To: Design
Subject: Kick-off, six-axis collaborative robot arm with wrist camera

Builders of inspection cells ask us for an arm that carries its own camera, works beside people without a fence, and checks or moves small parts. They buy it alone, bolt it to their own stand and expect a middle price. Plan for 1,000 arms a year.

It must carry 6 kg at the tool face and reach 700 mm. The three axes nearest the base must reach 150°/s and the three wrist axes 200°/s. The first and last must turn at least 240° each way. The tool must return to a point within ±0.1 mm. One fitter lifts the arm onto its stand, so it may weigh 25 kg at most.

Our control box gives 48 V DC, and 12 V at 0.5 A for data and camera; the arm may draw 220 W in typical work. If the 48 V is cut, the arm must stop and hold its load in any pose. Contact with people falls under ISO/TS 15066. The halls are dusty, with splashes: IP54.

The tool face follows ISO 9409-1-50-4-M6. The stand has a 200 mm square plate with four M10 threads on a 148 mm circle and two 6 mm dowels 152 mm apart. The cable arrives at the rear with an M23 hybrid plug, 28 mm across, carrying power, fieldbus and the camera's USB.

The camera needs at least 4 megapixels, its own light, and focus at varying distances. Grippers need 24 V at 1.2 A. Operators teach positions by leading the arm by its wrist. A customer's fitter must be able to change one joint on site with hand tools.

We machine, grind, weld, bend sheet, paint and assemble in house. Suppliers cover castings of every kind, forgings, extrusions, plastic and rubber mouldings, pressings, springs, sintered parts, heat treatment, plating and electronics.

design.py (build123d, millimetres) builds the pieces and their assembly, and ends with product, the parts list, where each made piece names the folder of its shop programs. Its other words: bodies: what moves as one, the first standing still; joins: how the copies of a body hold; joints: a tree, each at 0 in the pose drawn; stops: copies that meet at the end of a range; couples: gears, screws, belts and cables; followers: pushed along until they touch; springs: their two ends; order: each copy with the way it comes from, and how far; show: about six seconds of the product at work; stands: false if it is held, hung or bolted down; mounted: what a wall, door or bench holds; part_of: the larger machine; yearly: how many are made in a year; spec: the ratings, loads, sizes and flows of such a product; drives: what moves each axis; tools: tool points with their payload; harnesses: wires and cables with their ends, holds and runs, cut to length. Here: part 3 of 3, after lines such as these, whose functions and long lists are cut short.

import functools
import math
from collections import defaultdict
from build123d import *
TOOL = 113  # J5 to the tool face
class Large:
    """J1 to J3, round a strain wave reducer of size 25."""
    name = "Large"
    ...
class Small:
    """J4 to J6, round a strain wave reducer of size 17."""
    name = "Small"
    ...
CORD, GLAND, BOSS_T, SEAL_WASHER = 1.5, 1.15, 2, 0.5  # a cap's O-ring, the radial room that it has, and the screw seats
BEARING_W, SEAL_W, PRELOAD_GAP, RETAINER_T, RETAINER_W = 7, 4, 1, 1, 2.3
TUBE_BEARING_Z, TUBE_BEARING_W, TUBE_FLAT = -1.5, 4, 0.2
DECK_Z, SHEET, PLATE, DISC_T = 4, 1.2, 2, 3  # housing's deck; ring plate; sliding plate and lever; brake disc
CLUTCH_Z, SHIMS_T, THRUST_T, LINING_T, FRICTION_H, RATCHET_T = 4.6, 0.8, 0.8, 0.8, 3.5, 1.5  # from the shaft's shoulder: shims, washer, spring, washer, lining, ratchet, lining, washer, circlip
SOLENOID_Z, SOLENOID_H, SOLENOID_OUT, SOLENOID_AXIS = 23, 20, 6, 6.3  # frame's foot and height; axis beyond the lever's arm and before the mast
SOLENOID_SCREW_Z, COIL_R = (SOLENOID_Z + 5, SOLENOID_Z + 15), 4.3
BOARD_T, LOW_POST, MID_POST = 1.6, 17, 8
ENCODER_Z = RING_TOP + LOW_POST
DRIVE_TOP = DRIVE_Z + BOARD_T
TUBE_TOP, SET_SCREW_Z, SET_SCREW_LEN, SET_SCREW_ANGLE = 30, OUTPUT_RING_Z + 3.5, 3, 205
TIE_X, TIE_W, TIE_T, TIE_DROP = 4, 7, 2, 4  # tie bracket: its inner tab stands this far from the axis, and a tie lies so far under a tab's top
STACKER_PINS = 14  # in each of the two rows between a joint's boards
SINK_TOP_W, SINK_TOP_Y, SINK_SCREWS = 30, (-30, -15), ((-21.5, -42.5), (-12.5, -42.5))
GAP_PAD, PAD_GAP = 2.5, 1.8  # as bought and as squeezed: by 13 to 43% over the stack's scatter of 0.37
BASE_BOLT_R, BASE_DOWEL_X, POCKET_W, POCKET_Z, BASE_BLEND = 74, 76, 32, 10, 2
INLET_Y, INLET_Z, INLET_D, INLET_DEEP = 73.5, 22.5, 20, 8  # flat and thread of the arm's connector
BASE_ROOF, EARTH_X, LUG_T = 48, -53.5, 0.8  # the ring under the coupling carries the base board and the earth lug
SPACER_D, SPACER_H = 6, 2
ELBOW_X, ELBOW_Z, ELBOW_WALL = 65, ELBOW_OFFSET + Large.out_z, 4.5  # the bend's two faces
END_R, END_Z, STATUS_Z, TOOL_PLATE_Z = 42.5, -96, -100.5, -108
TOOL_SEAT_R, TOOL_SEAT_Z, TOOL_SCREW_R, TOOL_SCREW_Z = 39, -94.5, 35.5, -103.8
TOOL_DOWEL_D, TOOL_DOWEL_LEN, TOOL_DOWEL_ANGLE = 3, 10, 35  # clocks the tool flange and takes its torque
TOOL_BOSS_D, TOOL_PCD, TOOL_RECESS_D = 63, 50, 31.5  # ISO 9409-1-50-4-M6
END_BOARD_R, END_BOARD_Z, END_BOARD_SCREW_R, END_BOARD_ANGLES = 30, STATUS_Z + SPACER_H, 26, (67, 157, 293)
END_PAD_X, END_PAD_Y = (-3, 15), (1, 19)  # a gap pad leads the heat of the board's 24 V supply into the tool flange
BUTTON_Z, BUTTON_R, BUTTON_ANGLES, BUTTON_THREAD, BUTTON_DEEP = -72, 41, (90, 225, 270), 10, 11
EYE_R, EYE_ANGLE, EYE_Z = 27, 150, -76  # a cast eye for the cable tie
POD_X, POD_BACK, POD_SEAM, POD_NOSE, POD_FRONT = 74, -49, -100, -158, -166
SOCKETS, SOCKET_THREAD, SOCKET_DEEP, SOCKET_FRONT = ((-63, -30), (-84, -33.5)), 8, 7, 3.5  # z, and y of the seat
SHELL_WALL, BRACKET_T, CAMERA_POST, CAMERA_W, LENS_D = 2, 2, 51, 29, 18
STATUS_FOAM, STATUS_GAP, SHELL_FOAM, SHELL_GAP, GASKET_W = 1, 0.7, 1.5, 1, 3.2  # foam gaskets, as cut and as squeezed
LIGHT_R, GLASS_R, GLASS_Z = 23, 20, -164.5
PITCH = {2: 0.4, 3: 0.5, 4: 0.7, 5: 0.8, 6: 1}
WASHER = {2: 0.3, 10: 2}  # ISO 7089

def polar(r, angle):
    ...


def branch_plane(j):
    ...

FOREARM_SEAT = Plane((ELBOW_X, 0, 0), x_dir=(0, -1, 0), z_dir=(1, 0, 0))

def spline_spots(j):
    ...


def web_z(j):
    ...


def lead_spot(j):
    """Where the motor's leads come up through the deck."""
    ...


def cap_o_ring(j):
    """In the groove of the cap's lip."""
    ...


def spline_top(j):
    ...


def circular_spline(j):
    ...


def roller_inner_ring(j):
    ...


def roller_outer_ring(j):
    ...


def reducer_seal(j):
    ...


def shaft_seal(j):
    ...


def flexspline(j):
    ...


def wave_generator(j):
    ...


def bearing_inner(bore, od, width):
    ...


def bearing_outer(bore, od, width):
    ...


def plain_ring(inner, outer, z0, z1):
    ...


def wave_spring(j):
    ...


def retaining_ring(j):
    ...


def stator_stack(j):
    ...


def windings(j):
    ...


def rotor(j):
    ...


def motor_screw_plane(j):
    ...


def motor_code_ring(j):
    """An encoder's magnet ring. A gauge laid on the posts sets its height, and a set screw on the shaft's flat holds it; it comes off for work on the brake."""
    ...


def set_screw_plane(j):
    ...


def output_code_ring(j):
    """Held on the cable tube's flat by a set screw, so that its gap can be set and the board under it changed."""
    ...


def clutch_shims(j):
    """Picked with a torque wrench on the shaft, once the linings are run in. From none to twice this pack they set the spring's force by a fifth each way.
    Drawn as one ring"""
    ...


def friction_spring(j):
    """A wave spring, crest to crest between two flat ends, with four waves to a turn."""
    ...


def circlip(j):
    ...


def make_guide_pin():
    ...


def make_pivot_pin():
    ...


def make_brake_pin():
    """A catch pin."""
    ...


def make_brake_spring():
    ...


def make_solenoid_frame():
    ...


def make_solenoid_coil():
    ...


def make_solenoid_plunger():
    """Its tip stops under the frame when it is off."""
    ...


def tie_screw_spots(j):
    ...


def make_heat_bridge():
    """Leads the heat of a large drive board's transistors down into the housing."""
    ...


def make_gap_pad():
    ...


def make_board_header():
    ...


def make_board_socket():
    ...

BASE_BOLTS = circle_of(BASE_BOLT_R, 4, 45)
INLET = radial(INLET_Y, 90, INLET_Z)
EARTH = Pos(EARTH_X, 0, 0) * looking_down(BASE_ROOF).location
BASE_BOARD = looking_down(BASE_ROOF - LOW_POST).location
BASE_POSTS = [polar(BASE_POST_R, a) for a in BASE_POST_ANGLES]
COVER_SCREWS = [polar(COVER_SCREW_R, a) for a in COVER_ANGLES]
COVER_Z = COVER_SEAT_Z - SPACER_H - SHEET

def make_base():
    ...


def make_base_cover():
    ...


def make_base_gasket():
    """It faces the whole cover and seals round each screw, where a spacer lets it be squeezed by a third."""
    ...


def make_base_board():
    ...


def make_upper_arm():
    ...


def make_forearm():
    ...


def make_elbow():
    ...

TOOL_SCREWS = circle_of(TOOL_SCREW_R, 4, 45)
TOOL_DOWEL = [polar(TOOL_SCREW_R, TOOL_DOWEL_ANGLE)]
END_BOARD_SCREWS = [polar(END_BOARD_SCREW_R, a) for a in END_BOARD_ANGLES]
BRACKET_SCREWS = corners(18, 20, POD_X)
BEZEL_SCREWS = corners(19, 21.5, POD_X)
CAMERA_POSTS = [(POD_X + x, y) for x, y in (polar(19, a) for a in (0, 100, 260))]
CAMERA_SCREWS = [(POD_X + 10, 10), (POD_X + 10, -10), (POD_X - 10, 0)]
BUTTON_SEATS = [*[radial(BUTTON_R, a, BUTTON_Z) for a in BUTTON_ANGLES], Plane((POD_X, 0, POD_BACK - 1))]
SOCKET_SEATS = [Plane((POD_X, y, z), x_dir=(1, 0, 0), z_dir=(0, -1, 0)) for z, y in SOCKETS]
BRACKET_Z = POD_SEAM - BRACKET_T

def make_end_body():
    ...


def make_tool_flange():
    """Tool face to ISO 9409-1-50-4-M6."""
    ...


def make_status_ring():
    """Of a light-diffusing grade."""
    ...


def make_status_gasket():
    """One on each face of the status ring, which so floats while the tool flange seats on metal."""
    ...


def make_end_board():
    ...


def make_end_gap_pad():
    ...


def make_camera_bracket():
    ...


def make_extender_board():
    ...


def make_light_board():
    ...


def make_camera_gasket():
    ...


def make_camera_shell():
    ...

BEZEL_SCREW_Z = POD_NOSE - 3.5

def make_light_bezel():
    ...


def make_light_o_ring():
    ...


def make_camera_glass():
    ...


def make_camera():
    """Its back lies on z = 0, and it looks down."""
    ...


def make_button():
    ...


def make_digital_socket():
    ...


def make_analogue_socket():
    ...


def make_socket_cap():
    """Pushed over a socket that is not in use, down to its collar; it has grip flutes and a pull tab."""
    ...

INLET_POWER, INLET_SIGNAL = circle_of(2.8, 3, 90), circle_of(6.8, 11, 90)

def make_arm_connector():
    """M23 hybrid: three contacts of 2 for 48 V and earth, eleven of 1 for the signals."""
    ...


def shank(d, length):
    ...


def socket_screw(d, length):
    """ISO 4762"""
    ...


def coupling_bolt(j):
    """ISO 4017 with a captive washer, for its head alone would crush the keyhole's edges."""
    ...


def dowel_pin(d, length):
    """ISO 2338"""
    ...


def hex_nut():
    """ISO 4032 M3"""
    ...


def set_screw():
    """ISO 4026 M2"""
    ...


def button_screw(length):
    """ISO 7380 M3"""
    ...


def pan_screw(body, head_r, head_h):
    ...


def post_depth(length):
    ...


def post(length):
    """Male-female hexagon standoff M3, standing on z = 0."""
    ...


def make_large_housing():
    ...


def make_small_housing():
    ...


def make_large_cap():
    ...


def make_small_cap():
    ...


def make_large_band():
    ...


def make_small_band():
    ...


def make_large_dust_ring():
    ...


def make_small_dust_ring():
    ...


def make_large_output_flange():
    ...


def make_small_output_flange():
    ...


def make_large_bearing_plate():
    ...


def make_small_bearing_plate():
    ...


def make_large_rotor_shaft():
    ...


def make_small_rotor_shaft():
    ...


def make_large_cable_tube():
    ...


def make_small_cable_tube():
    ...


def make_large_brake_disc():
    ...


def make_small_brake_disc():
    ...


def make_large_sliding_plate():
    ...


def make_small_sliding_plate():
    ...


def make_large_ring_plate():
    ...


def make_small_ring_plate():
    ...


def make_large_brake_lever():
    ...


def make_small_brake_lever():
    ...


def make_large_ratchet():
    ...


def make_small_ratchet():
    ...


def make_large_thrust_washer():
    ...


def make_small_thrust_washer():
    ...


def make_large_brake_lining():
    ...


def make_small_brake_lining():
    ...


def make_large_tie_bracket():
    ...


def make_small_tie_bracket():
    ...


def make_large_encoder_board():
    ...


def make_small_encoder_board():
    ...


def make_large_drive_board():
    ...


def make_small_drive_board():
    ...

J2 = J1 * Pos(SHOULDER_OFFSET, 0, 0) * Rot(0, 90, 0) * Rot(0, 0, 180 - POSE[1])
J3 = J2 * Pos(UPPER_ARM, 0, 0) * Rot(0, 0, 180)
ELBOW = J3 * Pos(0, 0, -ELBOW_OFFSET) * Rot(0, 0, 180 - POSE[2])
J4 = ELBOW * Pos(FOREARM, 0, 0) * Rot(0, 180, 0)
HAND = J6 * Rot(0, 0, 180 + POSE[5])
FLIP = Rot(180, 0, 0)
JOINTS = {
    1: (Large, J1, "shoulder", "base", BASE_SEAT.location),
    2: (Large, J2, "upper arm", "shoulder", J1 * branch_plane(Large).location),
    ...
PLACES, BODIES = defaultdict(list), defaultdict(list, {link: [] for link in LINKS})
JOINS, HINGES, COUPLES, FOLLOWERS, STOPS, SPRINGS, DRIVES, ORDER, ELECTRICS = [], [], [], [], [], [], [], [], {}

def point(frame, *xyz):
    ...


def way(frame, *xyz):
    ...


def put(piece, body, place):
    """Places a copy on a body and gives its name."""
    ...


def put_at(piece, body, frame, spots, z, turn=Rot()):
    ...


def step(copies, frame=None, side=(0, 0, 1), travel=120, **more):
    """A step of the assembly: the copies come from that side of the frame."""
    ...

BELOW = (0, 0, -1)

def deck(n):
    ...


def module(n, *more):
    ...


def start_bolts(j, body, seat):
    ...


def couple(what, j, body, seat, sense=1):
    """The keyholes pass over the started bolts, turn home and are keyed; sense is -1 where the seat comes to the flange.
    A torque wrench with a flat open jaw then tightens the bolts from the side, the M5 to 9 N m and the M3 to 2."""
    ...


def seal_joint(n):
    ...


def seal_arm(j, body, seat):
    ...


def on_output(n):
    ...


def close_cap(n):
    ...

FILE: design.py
def fit_base():
    """The base board hangs parts down, and its tie bracket holds J1's wires on the axis."""
    board, bracket = put("Base board", "base", BASE_BOARD), put("Small tie bracket", "base", BASE_BOARD * Pos(0, 0, BOARD_T))
    ELECTRICS["base"] = {"board": board, "bracket": bracket}
    return [step(put("Base", "base", Pos())), step(put("Arm connector", "base", INLET.location), INLET.location, travel=40),
            step(put("Earth screw", "base", EARTH * Pos(0, 0, LUG_T)), EARTH, travel=30),
            step(put_at(f"Standoff M3x{LOW_POST}", "base", BASE_BOARD, BASE_POSTS, -LOW_POST), BASE_BOARD, travel=60),
            {"group": "base board", "steps": [step(board), step(bracket, BASE_BOARD), step(put_at("Screw M2x4", "base", BASE_BOARD, tie_screw_spots(Small), 0, FLIP), BASE_BOARD, BELOW)]},
            step("@base board", BASE_BOARD, travel=60), step(put_at("Screw M3x6", "base", BASE_BOARD, BASE_POSTS, BOARD_T), BASE_BOARD, travel=60)]

def close_base():
    cover, gasket = put("Base cover", "base", Pos(0, 0, COVER_Z)), put("Base gasket", "base", Pos(0, 0, COVER_Z + SHEET))
    JOINS.append([gasket, cover, "glue"])  # the foam is self-adhesive
    return [{"group": "base cover", "steps": [step(cover), step(gasket, Pos()), step(put_at("Board spacer", "base", Pos(), COVER_SCREWS, COVER_Z + SHEET), Pos())]},
            step("@base cover", Pos(), BELOW, 30), step(put_at("Screw M3x10", "base", Pos(), COVER_SCREWS, COVER_Z, FLIP), Pos(), BELOW, 30)]


def fit_arm():
    ORDER.extend([*fit_base(), *on_output(1), *on_output(2)])
    low, high = J2 * branch_plane(Large).location, J3 * branch_plane(Large).location
    ORDER.extend([start_bolts(Large, "upper arm", low), *couple(put("Upper arm", "upper arm", low), Large, "upper arm", low), seal_arm(Large, "upper arm", low),
                  module(3, start_bolts(Large, "upper arm", high)), *couple("@J3", Large, "upper arm", high, -1), seal_arm(Large, "upper arm", high)])
    seat, low, high = JOINTS[3][4], ELBOW * FOREARM_SEAT.location, J4 * branch_plane(Small).location
    ORDER.extend([{"group": "lower arm", "steps": [step(put("Elbow", "forearm", ELBOW)), start_bolts(Small, "forearm", low), *couple(put("Forearm", "forearm", low), Small, "forearm", low),
                                                   seal_arm(Small, "forearm", low), start_bolts(Large, "forearm", seat)]},
                  *couple("@lower arm", Large, "forearm", seat, -1), *seal_joint(3),
                  module(4, start_bolts(Small, "forearm", high)), *couple("@J4", Small, "forearm", high, -1), seal_arm(Small, "forearm", high)])
    for n in (4, 5):
        _, _, _, output, seat = JOINTS[n]
        ORDER.extend([module(n + 1, start_bolts(Small, output, seat)), *couple(f"@J{n + 1}", Small, output, seat, -1), *seal_joint(n)])


def fit_end_module():
    def one(piece, place=Pos()):
        return put(piece, "hand", HAND * place)

    def many(piece, spots, z, turn=Rot()):
        return put_at(piece, "hand", HAND, spots, z, turn)

    seat, extender_z = JOINTS[6][4], POD_SEAM + MID_POST
    fittings = [*zip(["Button"] * 4, BUTTON_SEATS), *zip(("Analogue socket", "Digital socket"), SOCKET_SEATS)]
    bezel, glass = one("Light bezel"), one("Camera glass", Pos(POD_X, 0, GLASS_Z))
    body, dowel = one("End body"), many("Dowel pin", TOOL_DOWEL, TOOL_SEAT_Z - TOOL_DOWEL_LEN / 2)
    flange, pad, caps = one("Tool flange"), one("End gap pad"), [one("Socket cap", at.location) for at in SOCKET_SEATS]
    JOINS.extend([[glass, bezel, "glue"], [*dowel, body, "press"], [pad, flange, "glue"], [caps[0], "Analogue socket-1", "press"], [caps[1], "Digital socket-1", "press"]])
    ORDER.extend([
        {"group": "end module", "steps": [step(body), step(dowel, HAND, BELOW, 30), *[step(one(piece, at.location), HAND * at.location, travel=30) for piece, at in fittings], start_bolts(Small, "hand", seat)]},
        *couple("@end module", Small, "hand", seat, -1), *seal_joint(6),
        {"group": "camera", "steps": [
            step(one("Camera bracket")), step(one("Camera", Pos(POD_X, 0, BRACKET_Z)), HAND, BELOW), step(many(f"Standoff M3x{MID_POST}", CAMERA_SCREWS, POD_SEAM), HAND),
            step(one("Extender board", Pos(0, 0, extender_z)), HAND), step(many("Screw M3x6", CAMERA_SCREWS, extender_z + BOARD_T), HAND),
            step(many(f"Standoff M3x{CAMERA_POST}", CAMERA_POSTS, BRACKET_Z, FLIP), HAND, BELOW), step(many("Nut M3", CAMERA_POSTS, POD_SEAM), HAND)]},
        step("@camera", HAND, BELOW, 40), step(many("Screw M3x6", BRACKET_SCREWS, BRACKET_Z, FLIP), HAND, BELOW, 80),
        {"group": "tool flange", "steps": [step(flange), step(pad, HAND), step(one("Status gasket", Pos(0, 0, STATUS_Z + STATUS_GAP / 2)), HAND), step(one("Status ring"), HAND),
                                           step(one("Status gasket", Pos(0, 0, END_Z - STATUS_GAP / 2)), HAND), step(many("Board spacer", END_BOARD_SCREWS, STATUS_Z), HAND),
                                           step(one("End board", Pos(0, 0, END_BOARD_Z)), HAND), step(many("Screw M3x10", END_BOARD_SCREWS, END_BOARD_Z + BOARD_T), HAND)]},
        step("@tool flange", HAND, BELOW, 90), step(many("Screw M4x16", TOOL_SCREWS, TOOL_SCREW_Z, FLIP), HAND, BELOW, 90),
        step(one("Camera gasket", Pos(0, 0, POD_SEAM - SHELL_GAP / 2)), HAND, BELOW, 80),
        step(one("Camera shell"), HAND, BELOW, 80), step(one("Light board", Pos(0, 0, POD_NOSE) * FLIP), HAND, BELOW, 20),
        step(many("Screw M3x10", CAMERA_POSTS, POD_NOSE - BOARD_T, FLIP), HAND, BELOW, 20),
        {"group": "bezel", "steps": [step(bezel), step(glass, HAND), step(one("Light O-ring", Pos(POD_X, 0, POD_NOSE - 0.6)), HAND)]},
        step("@bezel", HAND, BELOW, 20), step(many("Bezel screw", BEZEL_SCREWS, BEZEL_SCREW_Z, FLIP), HAND, BELOW, 20), step(caps, HAND, (0, -1, 0), 20)])


fit_arm()
fit_end_module()
for joint in JOINTS:
    ORDER.extend(close_cap(joint))
ORDER.extend(close_base())
# The base is wired and shut from below, so the arm goes on its stand last.
ORDER.extend(step(put(piece, "base", Pos(x, y, POCKET_Z + up)), path=[[0, 0, 35], [2 * x, 2 * y, 0]]) for x, y in BASE_BOLTS for piece, up in (("Washer M10", 0), ("Mounting screw", WASHER[10])))


# ================================================================ wiring
# Rails
#   48 V, 4.6 A typical and 27 A for moments: from the control box, behind its slow 10 A fuse, through the arm connector, from drive board to drive board
#     and on to the end board. The box's brake chopper takes what the motors feed back, from 52 V. The wires are AWG16 as far as J4; each small drive board
#     fuses the thinner wires behind it with 5 A, and the end board has its own 1.6 A. An earth wire goes from the connector to its own screw in the base.
#   12 V 0.5 A: a step-down on each drive board, for its gate driver and its encoder board, which makes 5 V and 3.3 V from it.
#   24 V 1.7 A: a step-down on the end board, for the status lamps, the camera's light, the board's own 3.3 V and, through an electronic fuse, the tool's 1.5 A.
#   12 V 0.3 A: from the control box, with a return of its own, for the base board and for the extender board, which makes the camera's 5 V.
# Data
#   The screens of the robot's cable end at the base board. There the fieldbus passes a 1500 V transformer with chokes, and clamp diodes.
#   The camera's USB is repeated by a hub at each end of the arm, so the 2.5 m inside and the robot's cable, of 5 m at most, are segments of their own.
#   Inside, the lines are twisted pairs of AWG26, of 100 ohms and twisted up to their plugs; the earthed castings and cable tubes are their screen.
# Twist: the ties are closed with each joint in the middle of its travel. Counted on the stretch along the axis alone, in degrees a metre:
#   J1 1490, J2 1280 and J3 1100, where the AWG16 bears 1710; J4 and J5 1700, where the AWG20 bears 2550; J6 2230, where the AWG22 bears 2990. The pairs bear 3950.
# Each joint
#   Motor: the drive board's three-phase bridge (18 A peak in the large module, 6.5 A in the small), by the motor's leads to J5. Its thermistor goes to J8.
#     The gate driver watches all six transistors, and on any short shuts the bridge within microseconds; its FAULT line drops the brake.
#   Brake solenoid: the drive board's low-side switch with its diode and a fuse of 0.5 A, by the solenoid's leads to J6. The motor first turns the ratchet off the pins.
#     The 24 V winding pulls in on the full 48 V, with 0.25 A for 0.2 s, and is then held at 76 mA whatever its temperature. Without current the brake catches.
#   Both encoders: sensors on the encoder board, which plugs into the drive board. The motor's ring gives the angle, and the output's tells which of the motor's turns it is.
#     Which turn J1 and J6 are on is stored in the joint, and has to be confirmed if one is found over 45 degrees from where it stopped.
#   The fieldbus comes and goes at J3 and J4, always in at port A.
# End module: four buttons, two tool sockets and the light, each by its own leads to the end board. The light's plug is a JST SH, and the buttons' are JST GH.
# The stop button is on the control box's hand controller: the motors slow the arm, then it cuts the 48 V, so the bridges go dead and all six brakes catch.
# Each joint does the same by itself when its rail falls under 40 V or is pumped over 55 V.
VOLTS = 48
BUS_LINES = {"TXP": "yellow", "TXN": "orange", "RXP": "white", "RXN": "blue"}
USB_PINS = ("+12V", "USB_DM", "USB_DP", "GND", "GND")
# The base board's sockets: name, place, angle, nets
BASE_SOCKETS = {
    "J1": ("inlet bus", (25, -37), 180, (*[f"BOX_{line}" for line in BUS_LINES], "-", "-", "SCREEN", "SCREEN")),
    "J2": ("inlet camera", (43, 12), 0, ("+12V", "BOX_DM", "BOX_DP", "GND", "GND")),
    "J3": ("base bus", (26, -8.5), 180, tuple(f"ARM_{line}" for line in BUS_LINES)),
    "J4": ("base camera", (26, 9), 0, USB_PINS),
}
CAMERA_LINES = ("+5V", "CAM_DM", "CAM_DP", "GND")
BUTTON_NETS = ("FREE", "GRIPPER", "POINT", "VISION")
COLOUR_CODE = ("brown", "red", "orange", "yellow", "green", "blue", "violet", "black")
# The end board's sockets: name, place, angle, nets
END_SOCKETS = {
    "J1": ("48 V", (-12, 18), 0, ("GND", "+48V")),
    "J2": ("bus", (-21, -2), 90, ()),
    "J3": ("digital", (19.9, -6.5), -90, ("+24V_TOOL", "DI0", "DI1", "DI2", "DO0", "DO1", "DO2", "GND")),
    "J4": ("analogue", (21, 7.2), -90, ("+24V_SENSOR", "AI", "GND")),
    "J5": ("light", (11.5, -4), -90, ("+24V", "LIGHT")),
    **{f"J{6 + k}": (net.lower(), at, angle, (net, "GND")) for k, (net, at, angle) in enumerate(zip(BUTTON_NETS, ((0, 21), (-15, -16), (0, -21), (17, 15.2)), (0, 180, 180, -90)))},
}
HARNESSES = []


def pose_at(frame, at, **ways):
    return {"at": point(frame, *at), **{word: way(frame, *v) for word, v in ways.items()}}


def joint_end(n, branch, port, **later):
    """Where a link's harness ends under a cap: its tie, its plugs for power and bus, and its half of the camera's inline pair, taped to the bracket.
    later: the step after which these are closed, if the end is fed through while the coupling is still apart."""
    j, frame = JOINTS[n][:2]
    name, x, side, socket = f"J{n}", j.notch_x + 3.5 if branch else TIE_X - 2.5, 1 if branch else -1, j.ports.index(port)
    (power, bus, camera), tie, top = j.tails[branch], f"J{n} tie", DRIVE_TOP + j.tabs[branch]
    to_bus = [bus, point(frame, x - 2 * side, 6, top + 6)] if socket == branch else [bus + 13, point(frame, j.notch_x / 2 + 2.5, 11 + 4 * branch, top + 7)]  # to the near socket, or across to the far one
    return {"ends": {f"{name} power": {"board": ELECTRICS[n]["board"], "ref": f"J{1 + branch}", "keyed": "by length", **later},
                     f"{name} bus": {"board": ELECTRICS[n]["board"], "ref": f"J{3 + socket}", "keyed": "by a label", **later},
                     f"{name} camera": {"on": ELECTRICS[n]["bracket"], "by": f"PicoBlade {len(USB_PINS)}", **later,
                                        **pose_at(frame, (j.notch_x / 2 + 2.5, 0, DRIVE_TOP + TIE_T + 2.2), out=(side, 0, 0), row=(0, 1, 0))}},
            "holds": {tie: {"tie": ELECTRICS[n]["bracket"], **pose_at(frame, (x, 0, top - TIE_DROP), along=(0, 0, 1)), **later}},
            "runs": [[tie, power, point(frame, x, -1, top + 3), f"{name} power"], [tie, *to_bus, f"{name} bus"], [tie, camera, point(frame, x - 4 * side, 0, top + 4), f"{name} camera"]],
            "hold": tie, "pins": pins(f"{name} power", 2) + pins(f"{name} bus", len(BUS_LINES)) + pins(f"{name} camera", len(USB_PINS)), "port": port,
            "rail": "+48V" if j is Large else "+48V_OUT>+48V"}


def pins(end, count):
    return [f"{end}.{k + 1}" for k in range(count)]


def signal_wire(net, start, end):
    """A wire of the fieldbus or the camera, coloured by its net."""
    line = net.partition(">")[0].rpartition("_")[2]
    colour = {**BUS_LINES, "DM": "grey", "DP": "green"}.get(line)
    return [net, start, end, f"AWG26 PTFE flex twisted pair {colour}", 0.05] if colour else [net, start, end, f"AWG26 PTFE flex {'red' if line == '+12V' else 'black'}", 0.25]


def link_harness(after, start, route, end, gauge, amps, **dress):
    """From one joint to the next: fine-stranded wires, those of the fieldbus and USB as three twisted pairs, all loose so that they bear the twist."""
    a, b, name = start["pins"], end["pins"], f"Link {len(HARNESSES) + 1}"
    supply = [[net, a[k], b[k], f"AWG{gauge} PTFE flex {colour}", amps] for k, (net, colour) in enumerate((("GND", "black"), (start.get("rail", "+48V"), "red")))]
    lines = list(BUS_LINES)
    bus = [signal_wire(f"{start['port']}_{lines[k]}>{end['port']}_{lines[m]}", a[2 + k], b[2 + m]) for k, m in enumerate((2, 3, 0, 1))]
    camera = a[-1].partition(".")[0]
    if HARNESSES:
        start["ends"][camera]["mates"] = f"{HARNESSES[-1]['name']}.{camera}"
    HARNESSES.append({"name": name, "after": after, "ends": {**start["ends"], **end["ends"]}, "holds": {**start["holds"], **end["holds"]},
                      "runs": [*start["runs"], {"via": [start["hold"], *route, end["hold"]], **dress}, *end["runs"]],
                      "wires": [*supply, *bus, *map(signal_wire, USB_PINS, a[-len(USB_PINS):], b[-len(USB_PINS):])]})


def through_tube(n):
    """From the output flange to the cap."""
    j, frame = JOINTS[n][:2]
    return [point(frame, 0, 0, z) for z in (j.hub_z + 8, TUBE_TOP - 8)]


def out_of_branch(n, far=0):
    j, frame = JOINTS[n][:2]
    return [point(frame, j.notch_x + 4.5, 0, ENCODER_Z - 3), *[point(frame, j.face_x + far, 0, 0)] * bool(far)]


def leads(name, after, unit, board, ref, route, nets, wire, amps, **plug):
    HARNESSES.append({"name": name, "after": after, "ends": {"unit": unit, "plug": {"board": board, "ref": ref, **plug}}, "runs": [["unit", *route, "plug"]],
                      "wires": [[net, f"unit.{k + 1}", f"plug.{k + 1}", f"{wire} {'black' if net == 'GND' else COLOUR_CODE[k]}", amps] for k, net in enumerate(nets)]})


def lead_end(copy, frame, at, out, row):
    return {"on": copy, "by": "lead", **pose_at(frame, at, out=out, row=row)}


def inlet_end(spots):
    contacts = {str(k + 1): point(INLET.location, x, y, -INLET_DEEP) for k, (x, y) in enumerate(spots)}
    return {"on": "Arm connector-1", "by": "solder", "pins": contacts, **pose_at(INLET.location, (0, 0, -INLET_DEEP), out=BELOW)}


def base_plugs(*refs):
    return {BASE_SOCKETS[ref][0]: {"board": ELECTRICS["base"]["board"], "ref": ref, "keyed": "by length"} for ref in refs}


def wire_inlet():
    """The connector's signal contacts go to the base board."""
    landings = [(net, f"{name}.{k + 1}") for name, _, _, nets in map(BASE_SOCKETS.get, ("J1", "J2")) for k, net in enumerate(nets) if net != "-"]
    HARNESSES.append({"name": "Inlet", "after": "@base board", "ends": {"signals": inlet_end(INLET_SIGNAL), **base_plugs("J1", "J2")},
                      "runs": [["signals", 50, [14, 44, 15], "inlet bus"], ["signals", 100, [10, 40, 16], [32, 20, 13], "inlet camera"]],
                      "wires": [signal_wire(net, contact, plug) for contact, (net, plug) in zip(pins("signals", len(INLET_SIGNAL)), landings)]})


def wire_arm():
    base = {"ends": {"inlet": inlet_end([*INLET_POWER[1:], INLET_POWER[0]]), **base_plugs("J3", "J4"),
                     "earth": {"on": "Earth screw-1", "by": "ring M4", **pose_at(EARTH, (0, 0, 0), out=(1, 0, 0), row=(0, 0, 1))}},
            "holds": {"base tie": {"tie": ELECTRICS["base"]["bracket"], **pose_at(BASE_BOARD, (TIE_X - 2.5, 0, BOARD_T + Small.tabs[0] - TIE_DROP), along=(0, 0, 1))}},
            "runs": [["inlet", 75, [0, 14, 11], "base tie"], ["inlet", 95, "earth"], ["base bus", 38, [8, 5, 12], "base tie"], ["base camera", 38, [8, -5, 12], "base tie"]],
            "hold": "base tie", "pins": pins("inlet", 2) + pins("base bus", len(BUS_LINES)) + pins("base camera", len(USB_PINS)), "port": "ARM"}
    hand = {"ends": {"end power": {"board": "End board-1", "ref": "J1", "mm2": 0.35}, "end bus": {"board": "End board-1", "ref": "J2"}, "extender": {"board": "Extender board-1", "ref": "J1"}},
            "holds": {"eye": {"tie": "End body-1", **pose_at(HAND * Rot(0, 0, EYE_ANGLE), (EYE_R - 7, 0, EYE_Z), along=(0, 1, 0))}},
            "runs": [["eye", 72, point(HAND, -14, -6, -70), "end power"], ["eye", 98, point(HAND, -18, -14, -77), point(HAND, -2, -16, -72), point(HAND, -6, -2, -68), "end bus"], ["eye", 135, point(HAND, 0, -12, -75), point(HAND, 38, 6, -75), "extender"]],
            "hold": "eye", "pins": pins("end power", 2) + pins("end bus", len(BUS_LINES)) + pins("extender", len(USB_PINS)), "port": "A"}
    link_harness("@J1", base, [192, [-4, 0, 42], *through_tube(1)], joint_end(1, False, "A"), 16, 5)
    HARNESSES[0]["wires"].append(["PE", "inlet.3", "earth.1", "AWG16 PTFE green-yellow"])
    link_harness("@J1", joint_end(1, True, "B"), [198, *out_of_branch(1), *through_tube(2)], joint_end(2, False, "A", after="@J2"), 16, 4.5)
    link_harness("@J3", joint_end(2, True, "B"), [320, *out_of_branch(2, 20), *out_of_branch(3, 20)[::-1]], joint_end(3, True, "A"), 16, 3.5, cover="ties")
    link_harness("@J4", joint_end(3, False, "B"), [494, *through_tube(3)[::-1], point(ELBOW, 15, 0, 15), point(ELBOW, ELBOW_X, 0, 0), *out_of_branch(4, 20)[::-1]], joint_end(4, True, "A"), 16, 2.5)
    # A wrist link is fitted to the next module on the bench, and hangs out of its branch. While that module is still held off,
    # the plugs go straight up the open cable tube, one behind the other; once it is coupled none could make the turn at the tube's mouth.
    for n in (4, 5):
        link_harness(ELECTRICS[n + 1]["last"], joint_end(n, False, "B", after=f"@J{n + 1}"), [156, *through_tube(n)[::-1], *out_of_branch(n + 1)], joint_end(n + 1, True, "A"), 20, 2)
    link_harness("@end module", joint_end(6, False, "B"), [232, *through_tube(6)[::-1], *[point(HAND, *polar(r, a), -79) for r, a in ((12, -110), (23, -50), (24, 20), (24, 90))]], hand, 22, 1)


def wire_units():
    for n, (j, frame, *_) in JOINTS.items():
        parts, (x, y), (length, wire, amps) = ELECTRICS[n], lead_spot(j), j.motor_leads
        motor = lead_end(parts["windings"], frame, (x, y + 1, web_z(j) - 1), (0, 0, 1), (1, 0, 0))
        leads(f"J{n} motor", parts["last"], motor, parts["board"], "J5", [length, point(frame, x, y - 1, DRIVE_TOP)], "UVW", wire, amps, fitted_in_place=True)
        sensor = lead_end(parts["windings"], deck(n), (0, 1.6 - j.stator_d / 2, web_z(j) - 1), (0, 0, 1), (1, 0, 0))
        leads(f"J{n} thermistor", parts["last"], sensor, parts["board"], "J8", [56, point(deck(n), 0, -j.stator_d / 2 - 1, DRIVE_TOP)], ("T_MOTOR", "GND"), "AWG28 PTFE", 0.01, keyed="by length")
        coil = lead_end(parts["solenoid"], deck(n), (COIL_R, j.lever_y + SOLENOID_OUT, SOLENOID_Z + SOLENOID_H - 3), (1, 0, 0), (0, 1, 0))
        leads(f"J{n} brake", parts["last"], coil, parts["board"], "J6", [20], ("+48V_BRAKE", "BRAKE"), "AWG28 PTFE", 0.08)
    units = [("Digital socket-1", SOCKET_SEATS[1], SOCKET_DEEP, "J3", 82), ("Analogue socket-1", SOCKET_SEATS[0], SOCKET_DEEP, "J4", 100),
             *[(f"Button-{k + 1}", seat, BUTTON_DEEP, f"J{6 + k}", 100 if k == 3 else 68) for k, seat in enumerate(BUTTON_SEATS)]]
    for copy, seat, deep, ref, length in units:
        name, (_, y), _, nets = END_SOCKETS[ref]
        neck = [point(HAND, 38, y / 2, -79)] * (seat.origin.X > END_R)
        leads(name.capitalize(), "@end module", lead_end(copy, HAND * seat.location, (0, 0, -deep), BELOW, (1, 0, 0)), "End board-1", ref, [length, *neck], nets, "AWG26 PTFE",
              1.5 if ref == "J3" else 0.1, keyed="by a label", fitted_in_place="socket" in copy)
    lamp, (x, y), post = {"board": "Light board-1", "ref": "J1"}, CAMERA_POSTS[1], f"Standoff M3x{CAMERA_POST}-2"
    route = [66, "post", 130, point(HAND, 55, 4, BRACKET_Z - 3), point(HAND, 38, 0, -80)]
    leads("Light", "@camera", lamp, "End board-1", "J5", route, END_SOCKETS["J5"][3], "AWG28 PTFE", 0.05)
    HARNESSES[-1]["holds"] = {"post": {"tie": post, **pose_at(HAND, (x - 4.2, y, -137), along=(0, 0, 1))}}
    camera = lead_end("Camera-1", HAND, (POD_X - CAMERA_W / 2, -5, BRACKET_Z - 5), (-1, 0, 0), (0, 1, 0))
    leads("Camera", "Extender board-1", camera, "Extender board-1", "J2", [44, point(HAND, 55, -6, POD_SEAM + 6)], CAMERA_LINES, "AWG28 PTFE", 0.4, keyed="by length")


wire_arm()
wire_inlet()
wire_units()


def copies(piece, shape):
    return [place * shape for place in PLACES[piece]]


if __name__ == "__main__":
    assembly = Compound(children=[
        *copies("Base", make_base()),  # Base
        *copies("Base cover", make_base_cover()),  # Base cover
        *copies("Base gasket", make_base_gasket()),  # Base gasket
        *copies("Base board", make_base_board()),  # Base board
        *copies("Upper arm", make_upper_arm()),  # Upper arm
        *copies("Elbow", make_elbow()),  # Elbow
        *copies("Forearm", make_forearm()),  # Forearm
        *copies("End body", make_end_body()),  # End body
        *copies("Tool flange", make_tool_flange()),  # Tool flange
        *copies("Status ring", make_status_ring()),  # Status ring
        *copies("Status gasket", make_status_gasket()),  # Status gasket
        *copies("Camera gasket", make_camera_gasket()),  # Camera gasket
        *copies("End board", make_end_board()),  # End board
        *copies("Camera bracket", make_camera_bracket()),  # Camera bracket
        *copies("Extender board", make_extender_board()),  # Extender board
        *copies("Light board", make_light_board()),  # Light board
        *copies("Camera shell", make_camera_shell()),  # Camera shell
        *copies("Light bezel", make_light_bezel()),  # Light bezel
        *copies("Guide pin", make_guide_pin()),  # Guide pin
        *copies("Brake pin", make_brake_pin()),  # Brake pin
        *copies("Pivot pin", make_pivot_pin()),  # Pivot pin
        *copies("Brake spring", make_brake_spring()),  # Brake spring
        *copies("Heat bridge", make_heat_bridge()),  # Heat bridge
        *copies("Large housing", make_large_housing()),  # Large housing
        *copies("Large cap", make_large_cap()),  # Large cap
        *copies("Large band", make_large_band()),  # Large band
        *copies("Large dust ring", make_large_dust_ring()),  # Large dust ring
        *copies("Large output flange", make_large_output_flange()),  # Large output flange
        *copies("Large bearing plate", make_large_bearing_plate()),  # Large bearing plate
        *copies("Large rotor shaft", make_large_rotor_shaft()),  # Large rotor shaft
        *copies("Large cable tube", make_large_cable_tube()),  # Large cable tube
        *copies("Large brake disc", make_large_brake_disc()),  # Large brake disc
        *copies("Large sliding plate", make_large_sliding_plate()),  # Large sliding plate
        *copies("Large ring plate", make_large_ring_plate()),  # Large ring plate
        *copies("Large brake lever", make_large_brake_lever()),  # Large brake lever
        *copies("Large ratchet", make_large_ratchet()),  # Large ratchet
        *copies("Large thrust washer", make_large_thrust_washer()),  # Large thrust washer
        *copies("Large brake lining", make_large_brake_lining()),  # Large brake lining
        *copies("Large tie bracket", make_large_tie_bracket()),  # Large tie bracket
        *copies("Large encoder board", make_large_encoder_board()),  # Large encoder board
        *copies("Large drive board", make_large_drive_board()),  # Large drive board
        *copies("Large cap O-ring", cap_o_ring(Large)),  # Large cap O-ring
        *copies("Large circular spline", circular_spline(Large)),  # Large circular spline
        *copies("Large flexspline", flexspline(Large)),  # Large flexspline
        *copies("Large wave generator", wave_generator(Large)),  # Large wave generator
        *copies("Large crossed roller inner ring", roller_inner_ring(Large)),  # Large crossed roller inner ring
        *copies("Large crossed roller outer ring", roller_outer_ring(Large)),  # Large crossed roller outer ring
        *copies("Large reducer seal", reducer_seal(Large)),  # Large reducer seal
        *copies("Large shaft seal", shaft_seal(Large)),  # Large shaft seal
        *copies("Large bearing inner ring", bearing_inner(Large.bearing_d, Large.bearing_od, BEARING_W)),  # Large bearing inner ring
        *copies("Large bearing outer ring", bearing_outer(Large.bearing_d, Large.bearing_od, BEARING_W)),  # Large bearing outer ring
        *copies("Large tube bearing inner ring", bearing_inner(Large.tube_bearing_d, Large.tube_bearing_od, TUBE_BEARING_W)),  # Large tube bearing inner ring
        *copies("Large tube bearing outer ring", bearing_outer(Large.tube_bearing_d, Large.tube_bearing_od, TUBE_BEARING_W)),  # Large tube bearing outer ring
        *copies("Large retaining ring", retaining_ring(Large)),  # Large retaining ring
        *copies("Large wave spring", wave_spring(Large)),  # Large wave spring
        *copies("Large stator", stator_stack(Large)),  # Large stator
        *copies("Large stator windings", windings(Large)),  # Large stator windings
        *copies("Large rotor", rotor(Large)),  # Large rotor
        *copies("Large friction spring", friction_spring(Large)),  # Large friction spring
        *copies("Large clutch shims", clutch_shims(Large)),  # Large clutch shims
        *copies("Large circlip", circlip(Large)),  # Large circlip
        *copies("Large motor encoder ring", motor_code_ring(Large)),  # Large motor encoder ring
        *copies("Large output encoder ring", output_code_ring(Large)),  # Large output encoder ring
        *copies("Small housing", make_small_housing()),  # Small housing
        *copies("Small cap", make_small_cap()),  # Small cap
        *copies("Small band", make_small_band()),  # Small band
        *copies("Small dust ring", make_small_dust_ring()),  # Small dust ring
        *copies("Small output flange", make_small_output_flange()),  # Small output flange
        *copies("Small bearing plate", make_small_bearing_plate()),  # Small bearing plate
        *copies("Small rotor shaft", make_small_rotor_shaft()),  # Small rotor shaft
        *copies("Small cable tube", make_small_cable_tube()),  # Small cable tube
        *copies("Small brake disc", make_small_brake_disc()),  # Small brake disc
        *copies("Small sliding plate", make_small_sliding_plate()),  # Small sliding plate
        *copies("Small ring plate", make_small_ring_plate()),  # Small ring plate
        *copies("Small brake lever", make_small_brake_lever()),  # Small brake lever
        *copies("Small ratchet", make_small_ratchet()),  # Small ratchet
        *copies("Small thrust washer", make_small_thrust_washer()),  # Small thrust washer
        *copies("Small brake lining", make_small_brake_lining()),  # Small brake lining
        *copies("Small tie bracket", make_small_tie_bracket()),  # Small tie bracket
        *copies("Small encoder board", make_small_encoder_board()),  # Small encoder board
        *copies("Small drive board", make_small_drive_board()),  # Small drive board
        *copies("Small cap O-ring", cap_o_ring(Small)),  # Small cap O-ring
        *copies("Small circular spline", circular_spline(Small)),  # Small circular spline
        *copies("Small flexspline", flexspline(Small)),  # Small flexspline
        *copies("Small wave generator", wave_generator(Small)),  # Small wave generator
        *copies("Small crossed roller inner ring", roller_inner_ring(Small)),  # Small crossed roller inner ring
        *copies("Small crossed roller outer ring", roller_outer_ring(Small)),  # Small crossed roller outer ring
        *copies("Small reducer seal", reducer_seal(Small)),  # Small reducer seal
        *copies("Small shaft seal", shaft_seal(Small)),  # Small shaft seal
        *copies("Small bearing inner ring", bearing_inner(Small.bearing_d, Small.bearing_od, BEARING_W)),  # Small bearing inner ring
        *copies("Small bearing outer ring", bearing_outer(Small.bearing_d, Small.bearing_od, BEARING_W)),  # Small bearing outer ring
        *copies("Small tube bearing inner ring", bearing_inner(Small.tube_bearing_d, Small.tube_bearing_od, TUBE_BEARING_W)),  # Small tube bearing inner ring
        *copies("Small tube bearing outer ring", bearing_outer(Small.tube_bearing_d, Small.tube_bearing_od, TUBE_BEARING_W)),  # Small tube bearing outer ring
        *copies("Small retaining ring", retaining_ring(Small)),  # Small retaining ring
        *copies("Small wave spring", wave_spring(Small)),  # Small wave spring
        *copies("Small stator", stator_stack(Small)),  # Small stator
        *copies("Small stator windings", windings(Small)),  # Small stator windings
        *copies("Small rotor", rotor(Small)),  # Small rotor
        *copies("Small friction spring", friction_spring(Small)),  # Small friction spring
        *copies("Small clutch shims", clutch_shims(Small)),  # Small clutch shims
        *copies("Small circlip", circlip(Small)),  # Small circlip
        *copies("Small motor encoder ring", motor_code_ring(Small)),  # Small motor encoder ring
        *copies("Small output encoder ring", output_code_ring(Small)),  # Small output encoder ring
        *copies("Solenoid frame", make_solenoid_frame()),  # Solenoid frame
        *copies("Solenoid coil", make_solenoid_coil()),  # Solenoid coil
        *copies("Solenoid plunger", make_solenoid_plunger()),  # Solenoid plunger
        *copies("Gap pad", make_gap_pad()),  # Gap pad
        *copies("End gap pad", make_end_gap_pad()),  # End gap pad
        *copies("Board header", make_board_header()),  # Board header
        *copies("Board socket", make_board_socket()),  # Board socket
        *copies("Camera", make_camera()),  # Camera
        *copies("Camera glass", make_camera_glass()),  # Camera glass
        *copies("Light O-ring", make_light_o_ring()),  # Light O-ring
        *copies("Button", make_button()),  # Button
        *copies("Digital socket", make_digital_socket()),  # Digital socket
        *copies("Analogue socket", make_analogue_socket()),  # Analogue socket
        *copies("Socket cap", make_socket_cap()),  # Socket cap
        *copies("Arm connector", make_arm_connector()),  # Arm connector
        *copies("Board spacer", plain_ring(1.6, SPACER_D / 2, 0, SPACER_H)),  # Board spacer
        *copies("Screw M3x20", socket_screw(3, 20)),  # Screw M3x20
        *copies("Screw M3x30", socket_screw(3, 30)),  # Screw M3x30
        *copies("Screw M4x16", socket_screw(4, 16)),  # Screw M4x16
        *copies("Screw M4x30", socket_screw(4, 30)),  # Screw M4x30
        *copies("Screw M4x35", socket_screw(4, 35)),  # Screw M4x35
        *copies("Mounting screw", socket_screw(10, POCKET_Z + WASHER[10])),  # Mounting screw
        *copies("Washer M10", plain_ring(5.25, 10, 0, WASHER[10])),  # Washer M10
        *copies("Washer M2", plain_ring(1.1, 2.5, 0, WASHER[2])),  # Washer M2
        *copies("Sealing washer", plain_ring(1.55, 3, 0, SEAL_WASHER)),  # Sealing washer
        *copies("Earth screw", socket_screw(4, 8)),  # Earth screw
        *copies("Set screw", set_screw()),  # Set screw
        *copies("Dowel pin", dowel_pin(TOOL_DOWEL_D, TOOL_DOWEL_LEN)),  # Dowel pin
        *copies("Nut M3", hex_nut()),  # Nut M3
        *copies("Key screw M2", socket_screw(Small.key, Small.key_len)),  # Key screw M2
        *copies("Key screw M3", socket_screw(Large.key, Large.key_len)),  # Key screw M3
        *copies("Coupling bolt M3", coupling_bolt(Small)),  # Coupling bolt M3
        *copies("Coupling bolt M5", coupling_bolt(Large)),  # Coupling bolt M5
        *copies("Screw M3x4", button_screw(4)),  # Screw M3x4
        *copies("Screw M3x6", button_screw(6)),  # Screw M3x6
        *copies("Screw M3x10", button_screw(10)),  # Screw M3x10
        *copies("Screw M2x3", pan_screw(shank(2, 3), 2, 1.6)),  # Screw M2x3
        *copies("Screw M2x4", pan_screw(shank(2, 4), 2, 1.6)),  # Screw M2x4
        *copies("Bezel screw", pan_screw([(0, -9.5), (0.2, -9.5), (1.1, -7.7), (1.1, 0)], 2.1, 1.8)),  # Bezel screw

        *copies("Standoff M3x8", post(8)),  # Standoff M3x8
        *copies("Standoff M3x17", post(17)),  # Standoff M3x17
        *copies("Standoff M3x20", post(20)),  # Standoff M3x20
        *copies("Standoff M3x35", post(35)),  # Standoff M3x35
        *copies("Standoff M3x51", post(51)),  # Standoff M3x51
    ])


# ================================================================ product
GREY, PALE, DARK = "#6f6e73 paint", "#a3a9b6 paint", "#2e2e31 plastic"


def made(name, material, finish, **more):
    return {name: {"folder": name.lower().replace(" ", "_"), "material": material, "finish": finish, **more}}


def bought(name, material, finish, grams, **more):
    return {"bought": name, "material": material, "finish": finish, "grams": grams, **more}


def threads(spots, d, z0, z1, male=False, pitch=None):
    return [{"male": male, "d": d, "pitch": pitch or PITCH[d], "from": [x, y, z0], "to": [x, y, z1]} for x, y in spots]


def set_screw_thread(plane):
    return [{"male": False, "d": 2, "pitch": PITCH[2], "from": point(plane.location, 0, 0, 0), "to": point(plane.location, 0, 0, -SET_SCREW_LEN)}]


def module_pieces(j):
    def size(large, small):
        return large if j is Large else small

    n = j.name
    reducer = "strain wave reducer with crossed roller bearing, hat type, high torque, " + size("size 25, 100 to 1, 140 N m average, 204 peak, 369 momentary", "size 17, 100 to 1, 51 N m average, 70 peak, 143 momentary")
    motor = "frameless torque motor with thermistor, " + size("85 x 18, 48 V, 1.8 N m, 3100 rpm", "65 x 12, 48 V, 0.5 N m, 3800 rpm")
    bearing = size(bought("thin section ball bearing 6807-2RS, 35 x 47 x 7", "bearing steel", "bright steel", 14), {"bought": "BEARING 6805"})
    steady = bought(f"thin section ball bearing {size(6704, 6702)}-ZZ, {j.tube_bearing_d} x {j.tube_bearing_od} x {TUBE_BEARING_W}", "bearing steel", "bright steel", size(2.9, 1.7))
    return {
        **made(f"{n} housing", "aluminium A356", GREY), **made(f"{n} cap", "PC-ABS", DARK),
        **made(f"{n} band", "rubber NBR", "black rubber"), **made(f"{n} dust ring", "acetal (POM)", "white plastic", flexible=True),
        **made(f"{n} output flange", "aluminium 7075-T6", "aluminium"), **made(f"{n} bearing plate", "aluminium 6061-T6", "aluminium"),
        **made(f"{n} rotor shaft", "steel C45", "steel"), **made(f"{n} cable tube", "aluminium 6061-T6", "aluminium"),
        **made(f"{n} brake disc", "alloy steel 42CrMo4", "blackened steel"), **made(f"{n} sliding plate", "aluminium 7075-T6", "aluminium"),
        **made(f"{n} ring plate", "mild steel S235", "zinc steel"), **made(f"{n} brake lever", "steel DC01", "zinc steel"),
        **made(f"{n} ratchet", "steel C45", "blackened steel"), **made(f"{n} tie bracket", "steel DC01", "black paint"),
        **made(f"{n} thrust washer", "stainless spring steel 301", "stainless steel"), **made(f"{n} brake lining", "phenolic laminate", "brown plastic"),
        **made(f"{n} encoder board", "FR4", "green plastic"), **made(f"{n} drive board", "FR4", "green plastic"),
        f"{n} circular spline": bought(reducer, "ductile iron", "grey steel", size(175, 60)),
        f"{n} flexspline": bought(reducer, "alloy steel", "bright steel", size(105, 50)),
        f"{n} wave generator": bought(reducer, "alloy steel", "bright steel", size(150, 42)),
        f"{n} crossed roller outer ring": bought(reducer, "bearing steel", "blackened steel", size(525, 235)),
        f"{n} crossed roller inner ring": bought(reducer, "bearing steel", "bright steel", size(395, 170), threads=threads(spline_spots(j), j.gear_bolt, spline_top(j), j.out_z + j.spline_bolt_len + 1.5)),
        f"{n} reducer seal": bought(reducer, "rubber NBR", "black rubber", size(5, 3)),
        f"{n} stator": bought(motor, "electrical steel", "grey steel", size(400, 170)),
        f"{n} stator windings": bought(motor, "copper wire", "copper", size(140, 70)),
        f"{n} rotor": bought(motor, "steel and magnets", "nickel", size(215, 82)),
        f"{n} bearing inner ring": bearing, f"{n} bearing outer ring": bearing,
        f"{n} tube bearing inner ring": steady, f"{n} tube bearing outer ring": steady,
        f"{n} retaining ring": bought(f"spiral retaining ring for a bore of {j.bearing_od}, {RETAINER_T} thick", "spring steel", "blackened steel", size(2.6, 2), flexible=True),
        f"{n} shaft seal": bought(f"rotary shaft seal {j.bearing_d} x {j.seal_od} x {SEAL_W}, nbr", "rubber NBR", "black rubber", size(3, 2)),
        f"{n} wave spring": bought(f"wave spring washer for a bearing of {j.bearing_od}, {j.preload_newtons} N at {PRELOAD_GAP} high", "spring steel", "blackened steel", size(2, 1), flexible=True),
        f"{n} friction spring": bought(f"multi-turn wave spring with shim ends for a shaft of {j.tail_d}, {j.friction_newtons} N at {FRICTION_H} high, free {j.friction_free}", "spring steel", "blackened steel", size(6, 1.7), flexible=True),
        f"{n} clutch shims": bought(f"shim rings {j.tail_d} x {2 * j.clutch_r} x 0.2, a pack of {round(SHIMS_T / 0.2)}", "spring steel", "bright steel", size(2.7, 1.5)),
        f"{n} circlip": bought(f"shaft circlip DIN 471 {j.tail_d} x {j.clip_t}", "spring steel", "blackened steel", size(3, 2), flexible=True),
        f"{n} motor encoder ring": bought(f"magnetic encoder ring {2 * j.code_r}, bore {j.tail_d}, nonius tracks", "steel and ferrite", "dark brown plastic", size(16, 11), threads=set_screw_thread(motor_screw_plane(j))),
        f"{n} output encoder ring": bought(f"magnetic encoder ring {2 * j.code_r}, bore {j.tube_bearing_d}, nonius tracks", "steel and ferrite", "dark brown plastic", size(26, 18), threads=set_screw_thread(set_screw_plane(j))),
        f"{n} cap O-ring": bought(f"O-ring {size(118, 87)} x {CORD}, nbr", "rubber NBR", "black rubber", 1),
        f"Coupling bolt M{j.bolt}": bought(f"hexagon bolt M{j.bolt} x {j.bolt_len}, 10.9, with captive hardened washer {j.washer_d} x {j.washer_t}", "zinc steel", "zinc steel", size(5.3, 1.2),
                                           threads=threads([(0, 0)], j.bolt, 0, j.washer_t - j.bolt_len, True)),
    }


SOLENOID = "push solenoid 24 V, 3 W, frame 20 x 12 x 11, stroke 2.5"  # 192 ohms, without its spring; hot and pulsed at 48 V it starts its stroke with 1 N
PIECES = {  # the castings are A356-T6, heat treated before they are machined
    **made("Base", "aluminium A356", PALE), **made("Upper arm", "aluminium A356", GREY), **made("Elbow", "aluminium A356", PALE),
    **made("Forearm", "aluminium A356", GREY), **made("End body", "aluminium A356", PALE), **made("Tool flange", "aluminium 6061-T6", "aluminium"),
    **made("Status ring", "PC", "clear"), **made("Camera shell", "PC-ABS", "#a3a9b6 plastic"), **made("Light bezel", "PC-ABS", "#a3a9b6 plastic"),
    **made("Camera bracket", "steel DC01", "zinc steel"), **made("End board", "FR4", "green plastic"),
    **made("Extender board", "FR4", "green plastic"), **made("Light board", "FR4", "white plastic"),
    **made("Guide pin", "bolt steel 23MnB4", "blackened steel"), **made("Brake pin", "bolt steel 23MnB4", "blackened steel"),
    **made("Pivot pin", "cold-heading steel C10C", "blackened steel"), **made("Brake spring", "stainless steel 304", "stainless steel"),
    **made("Heat bridge", "aluminium 1050-H14", "aluminium"), **made("Base cover", "aluminium 5052-H32", "aluminium"), **made("Base board", "FR4", "green plastic"),
    **made("Status gasket", "foam", "grey rubber"), **made("Camera gasket", "foam", "grey rubber"), **made("Base gasket", "foam", "grey rubber"),  # closed-cell EPDM
    **module_pieces(Large), **module_pieces(Small),
    "Solenoid frame": bought(SOLENOID, "zinc steel", "zinc steel", 4.5, threads=[
        {"male": False, "d": 2, "pitch": PITCH[2], "from": [0, SOLENOID_AXIS, z - SOLENOID_Z], "to": [0, SOLENOID_AXIS - 1, z - SOLENOID_Z]} for z in SOLENOID_SCREW_Z]),
    "Solenoid coil": bought(SOLENOID, "copper wire", "blue plastic", 5.7),
    "Solenoid plunger": bought(SOLENOID, "nickel-plated steel", "steel", 2),
    **{name: bought(f"thermal gap pad {wide} x {y1 - y0} x {GAP_PAD}, ultra-soft, 6 W/m K, self-adhesive", "silicone", "blue rubber", grams)
       for name, wide, (y0, y1), grams in (("Gap pad", SINK_TOP_W, SINK_TOP_Y, 3), ("End gap pad", END_PAD_X[1] - END_PAD_X[0], END_PAD_Y, 2.2))},
    "Board header": bought(f"pin header 2 x {STACKER_PINS}, 1.27 pitch, surface mount", "PA6-GF30", "black plastic", 0.5),
    "Board socket": bought(f"pin socket 2 x {STACKER_PINS}, 1.27 pitch, surface mount", "PA6-GF30", "black plastic", 0.5),
    "Camera": bought("USB colour camera 5 MP with autofocus lens, 5 V 2 W", "aluminium", "black paint", 62, threads=threads([(x - POD_X, y) for x, y in CAMERA_SCREWS], 3, 0, -5.5)),
    "Camera glass": bought("glass window 40 x 1", "glass", "clear", 3),
    "Light O-ring": {"bought": "ORING 48x1.5"},
    "Button": bought("sealed push button M10 x 0.75, 24 V 0.1 A", "stainless steel", "stainless steel", 4, threads=threads([(0, 0)], BUTTON_THREAD, 0, -BUTTON_DEEP, True, 0.75)),
    "Digital socket": bought("M8 panel socket, 8 poles, 30 V 1.5 A", "brass", "nickel", 3, threads=threads([(0, 0)], SOCKET_THREAD, 0, -SOCKET_DEEP, True, 0.5)),
    "Analogue socket": bought("M8 panel socket, 5 poles, 30 V 3 A", "brass", "nickel", 3, threads=threads([(0, 0)], SOCKET_THREAD, 0, -SOCKET_DEEP, True, 0.5)),
    "Arm connector": bought("M23 hybrid panel connector with a thread M20 x 1.5, sealed to IP67, 3 poles of 250 V 28 A and 11 of 7 A", "brass", "nickel", 48, threads=threads([(0, 0)], INLET_D, 0, -INLET_DEEP, True, 1.5)),
    "Socket cap": bought("push-on dust cap for an M8 socket", "rubber NBR", "black rubber", 0.8),
    "Board spacer": bought("nylon spacer 3.2 x 6 x 2", "PA6", "white plastic", 0.05),
    **{f"Screw {size}": {"bought": f"ISO4762 {size}"} for size in ("M3x20", "M3x30", "M4x16", "M4x30", "M4x35")},
    **{f"Screw {size}": {"bought": f"ISO7380 {size}"} for size in ("M3x4", "M3x6", "M3x10")},
    **{f"Key screw M{j.key}": {"bought": f"ISO4762 M{j.key}x{j.key_len}"} for j in (Large, Small)},
    **{f"Screw {size}": {"bought": f"ISO7045 {size}"} for size in ("M2x3", "M2x4")},
    "Earth screw": {"bought": "ISO4762 M4x8"}, "Set screw": {"bought": f"ISO4026 M2x{SET_SCREW_LEN}"},
    "Dowel pin": {"bought": f"ISO2338 {TOOL_DOWEL_D}x{TOOL_DOWEL_LEN}"}, "Nut M3": {"bought": "ISO4032 M3"}, "Washer M2": {"bought": "ISO7089 M2"},
    "Sealing washer": bought("nylon sealing washer 3.1 x 6 x 0.5", "PA6", "black plastic", 0.012),
    "Bezel screw": {"bought": "TAPPING 2.2x9.5"},
    "Mounting screw": bought("socket cap screw M10", "stainless steel", "stainless steel", 28, hosted=True,
                             threads=threads([(0, 0)], 10, 0, -POCKET_Z - WASHER[10], True, 1.5)),
    "Washer M10": {"bought": "ISO7089 M10"},
    **{f"Standoff M3x{length}": bought(f"brass hexagon spacer M3, {length} long, with a stud of 6", "brass", "brass", round(0.21 * length, 1),
                                       threads=threads([(0, 0)], 3, 0, -6, True) + threads([(0, 0)], 3, length, length - post_depth(length)))
       for length in (MID_POST, LOW_POST, Small.cap_post, Large.cap_post, CAMERA_POST)},
}

product = {
    "name": "Six-axis collaborative robot arm with wrist camera",
    "yearly": 1000,
    "pieces": PIECES,
    "bodies": dict(BODIES),
    "joins": JOINS,
    "joints": HINGES,  # at 0 the brakes are powered and free
    "couples": COUPLES,
    "followers": FOLLOWERS,
    "stops": STOPS,
    "springs": SPRINGS,
    "drives": DRIVES,
    "tools": [{"on": "Tool flange-1", "at": point(HAND, 0, 0, -TOOL), "payload_kg": 6}],
    "harnesses": HARNESSES,
    "order": ORDER,
    "show": [
        {"move": {"J1": -28, "J2": 16, "J3": 10, "J4": -26, "J5": 0, "J6": 28}, "seconds": 1.2},
        {"move": {"J1": -10, "J2": 6, "J3": 28, "J4": -58, "J5": -28, "J6": -100}, "seconds": 1.2},
        {"move": {"J1": 42, "J2": 20, "J3": 4, "J4": -24, "J5": 25, "J6": 175}, "seconds": 2.2},
        {"move": {"J1": 20, "J2": -14, "J3": -6, "J4": 20, "J5": 0, "J6": 60}, "seconds": 1.1},
        {"move": {"J1": 0, "J2": 0, "J3": 0, "J4": 0, "J5": 0, "J6": 0}, "seconds": 1}],
    "stands": False,
    "mounted": ["Base-1"],
    "part_of": "inspection stand",  # the arm is sold on its own, and only its mounting screws go into the stand
    "spec": {"grams": 22000, "volts": 48, "watts": 220, "ip": 54, "mates": [["Tool flange-1", f"PCD {TOOL_PCD}"]]},
}
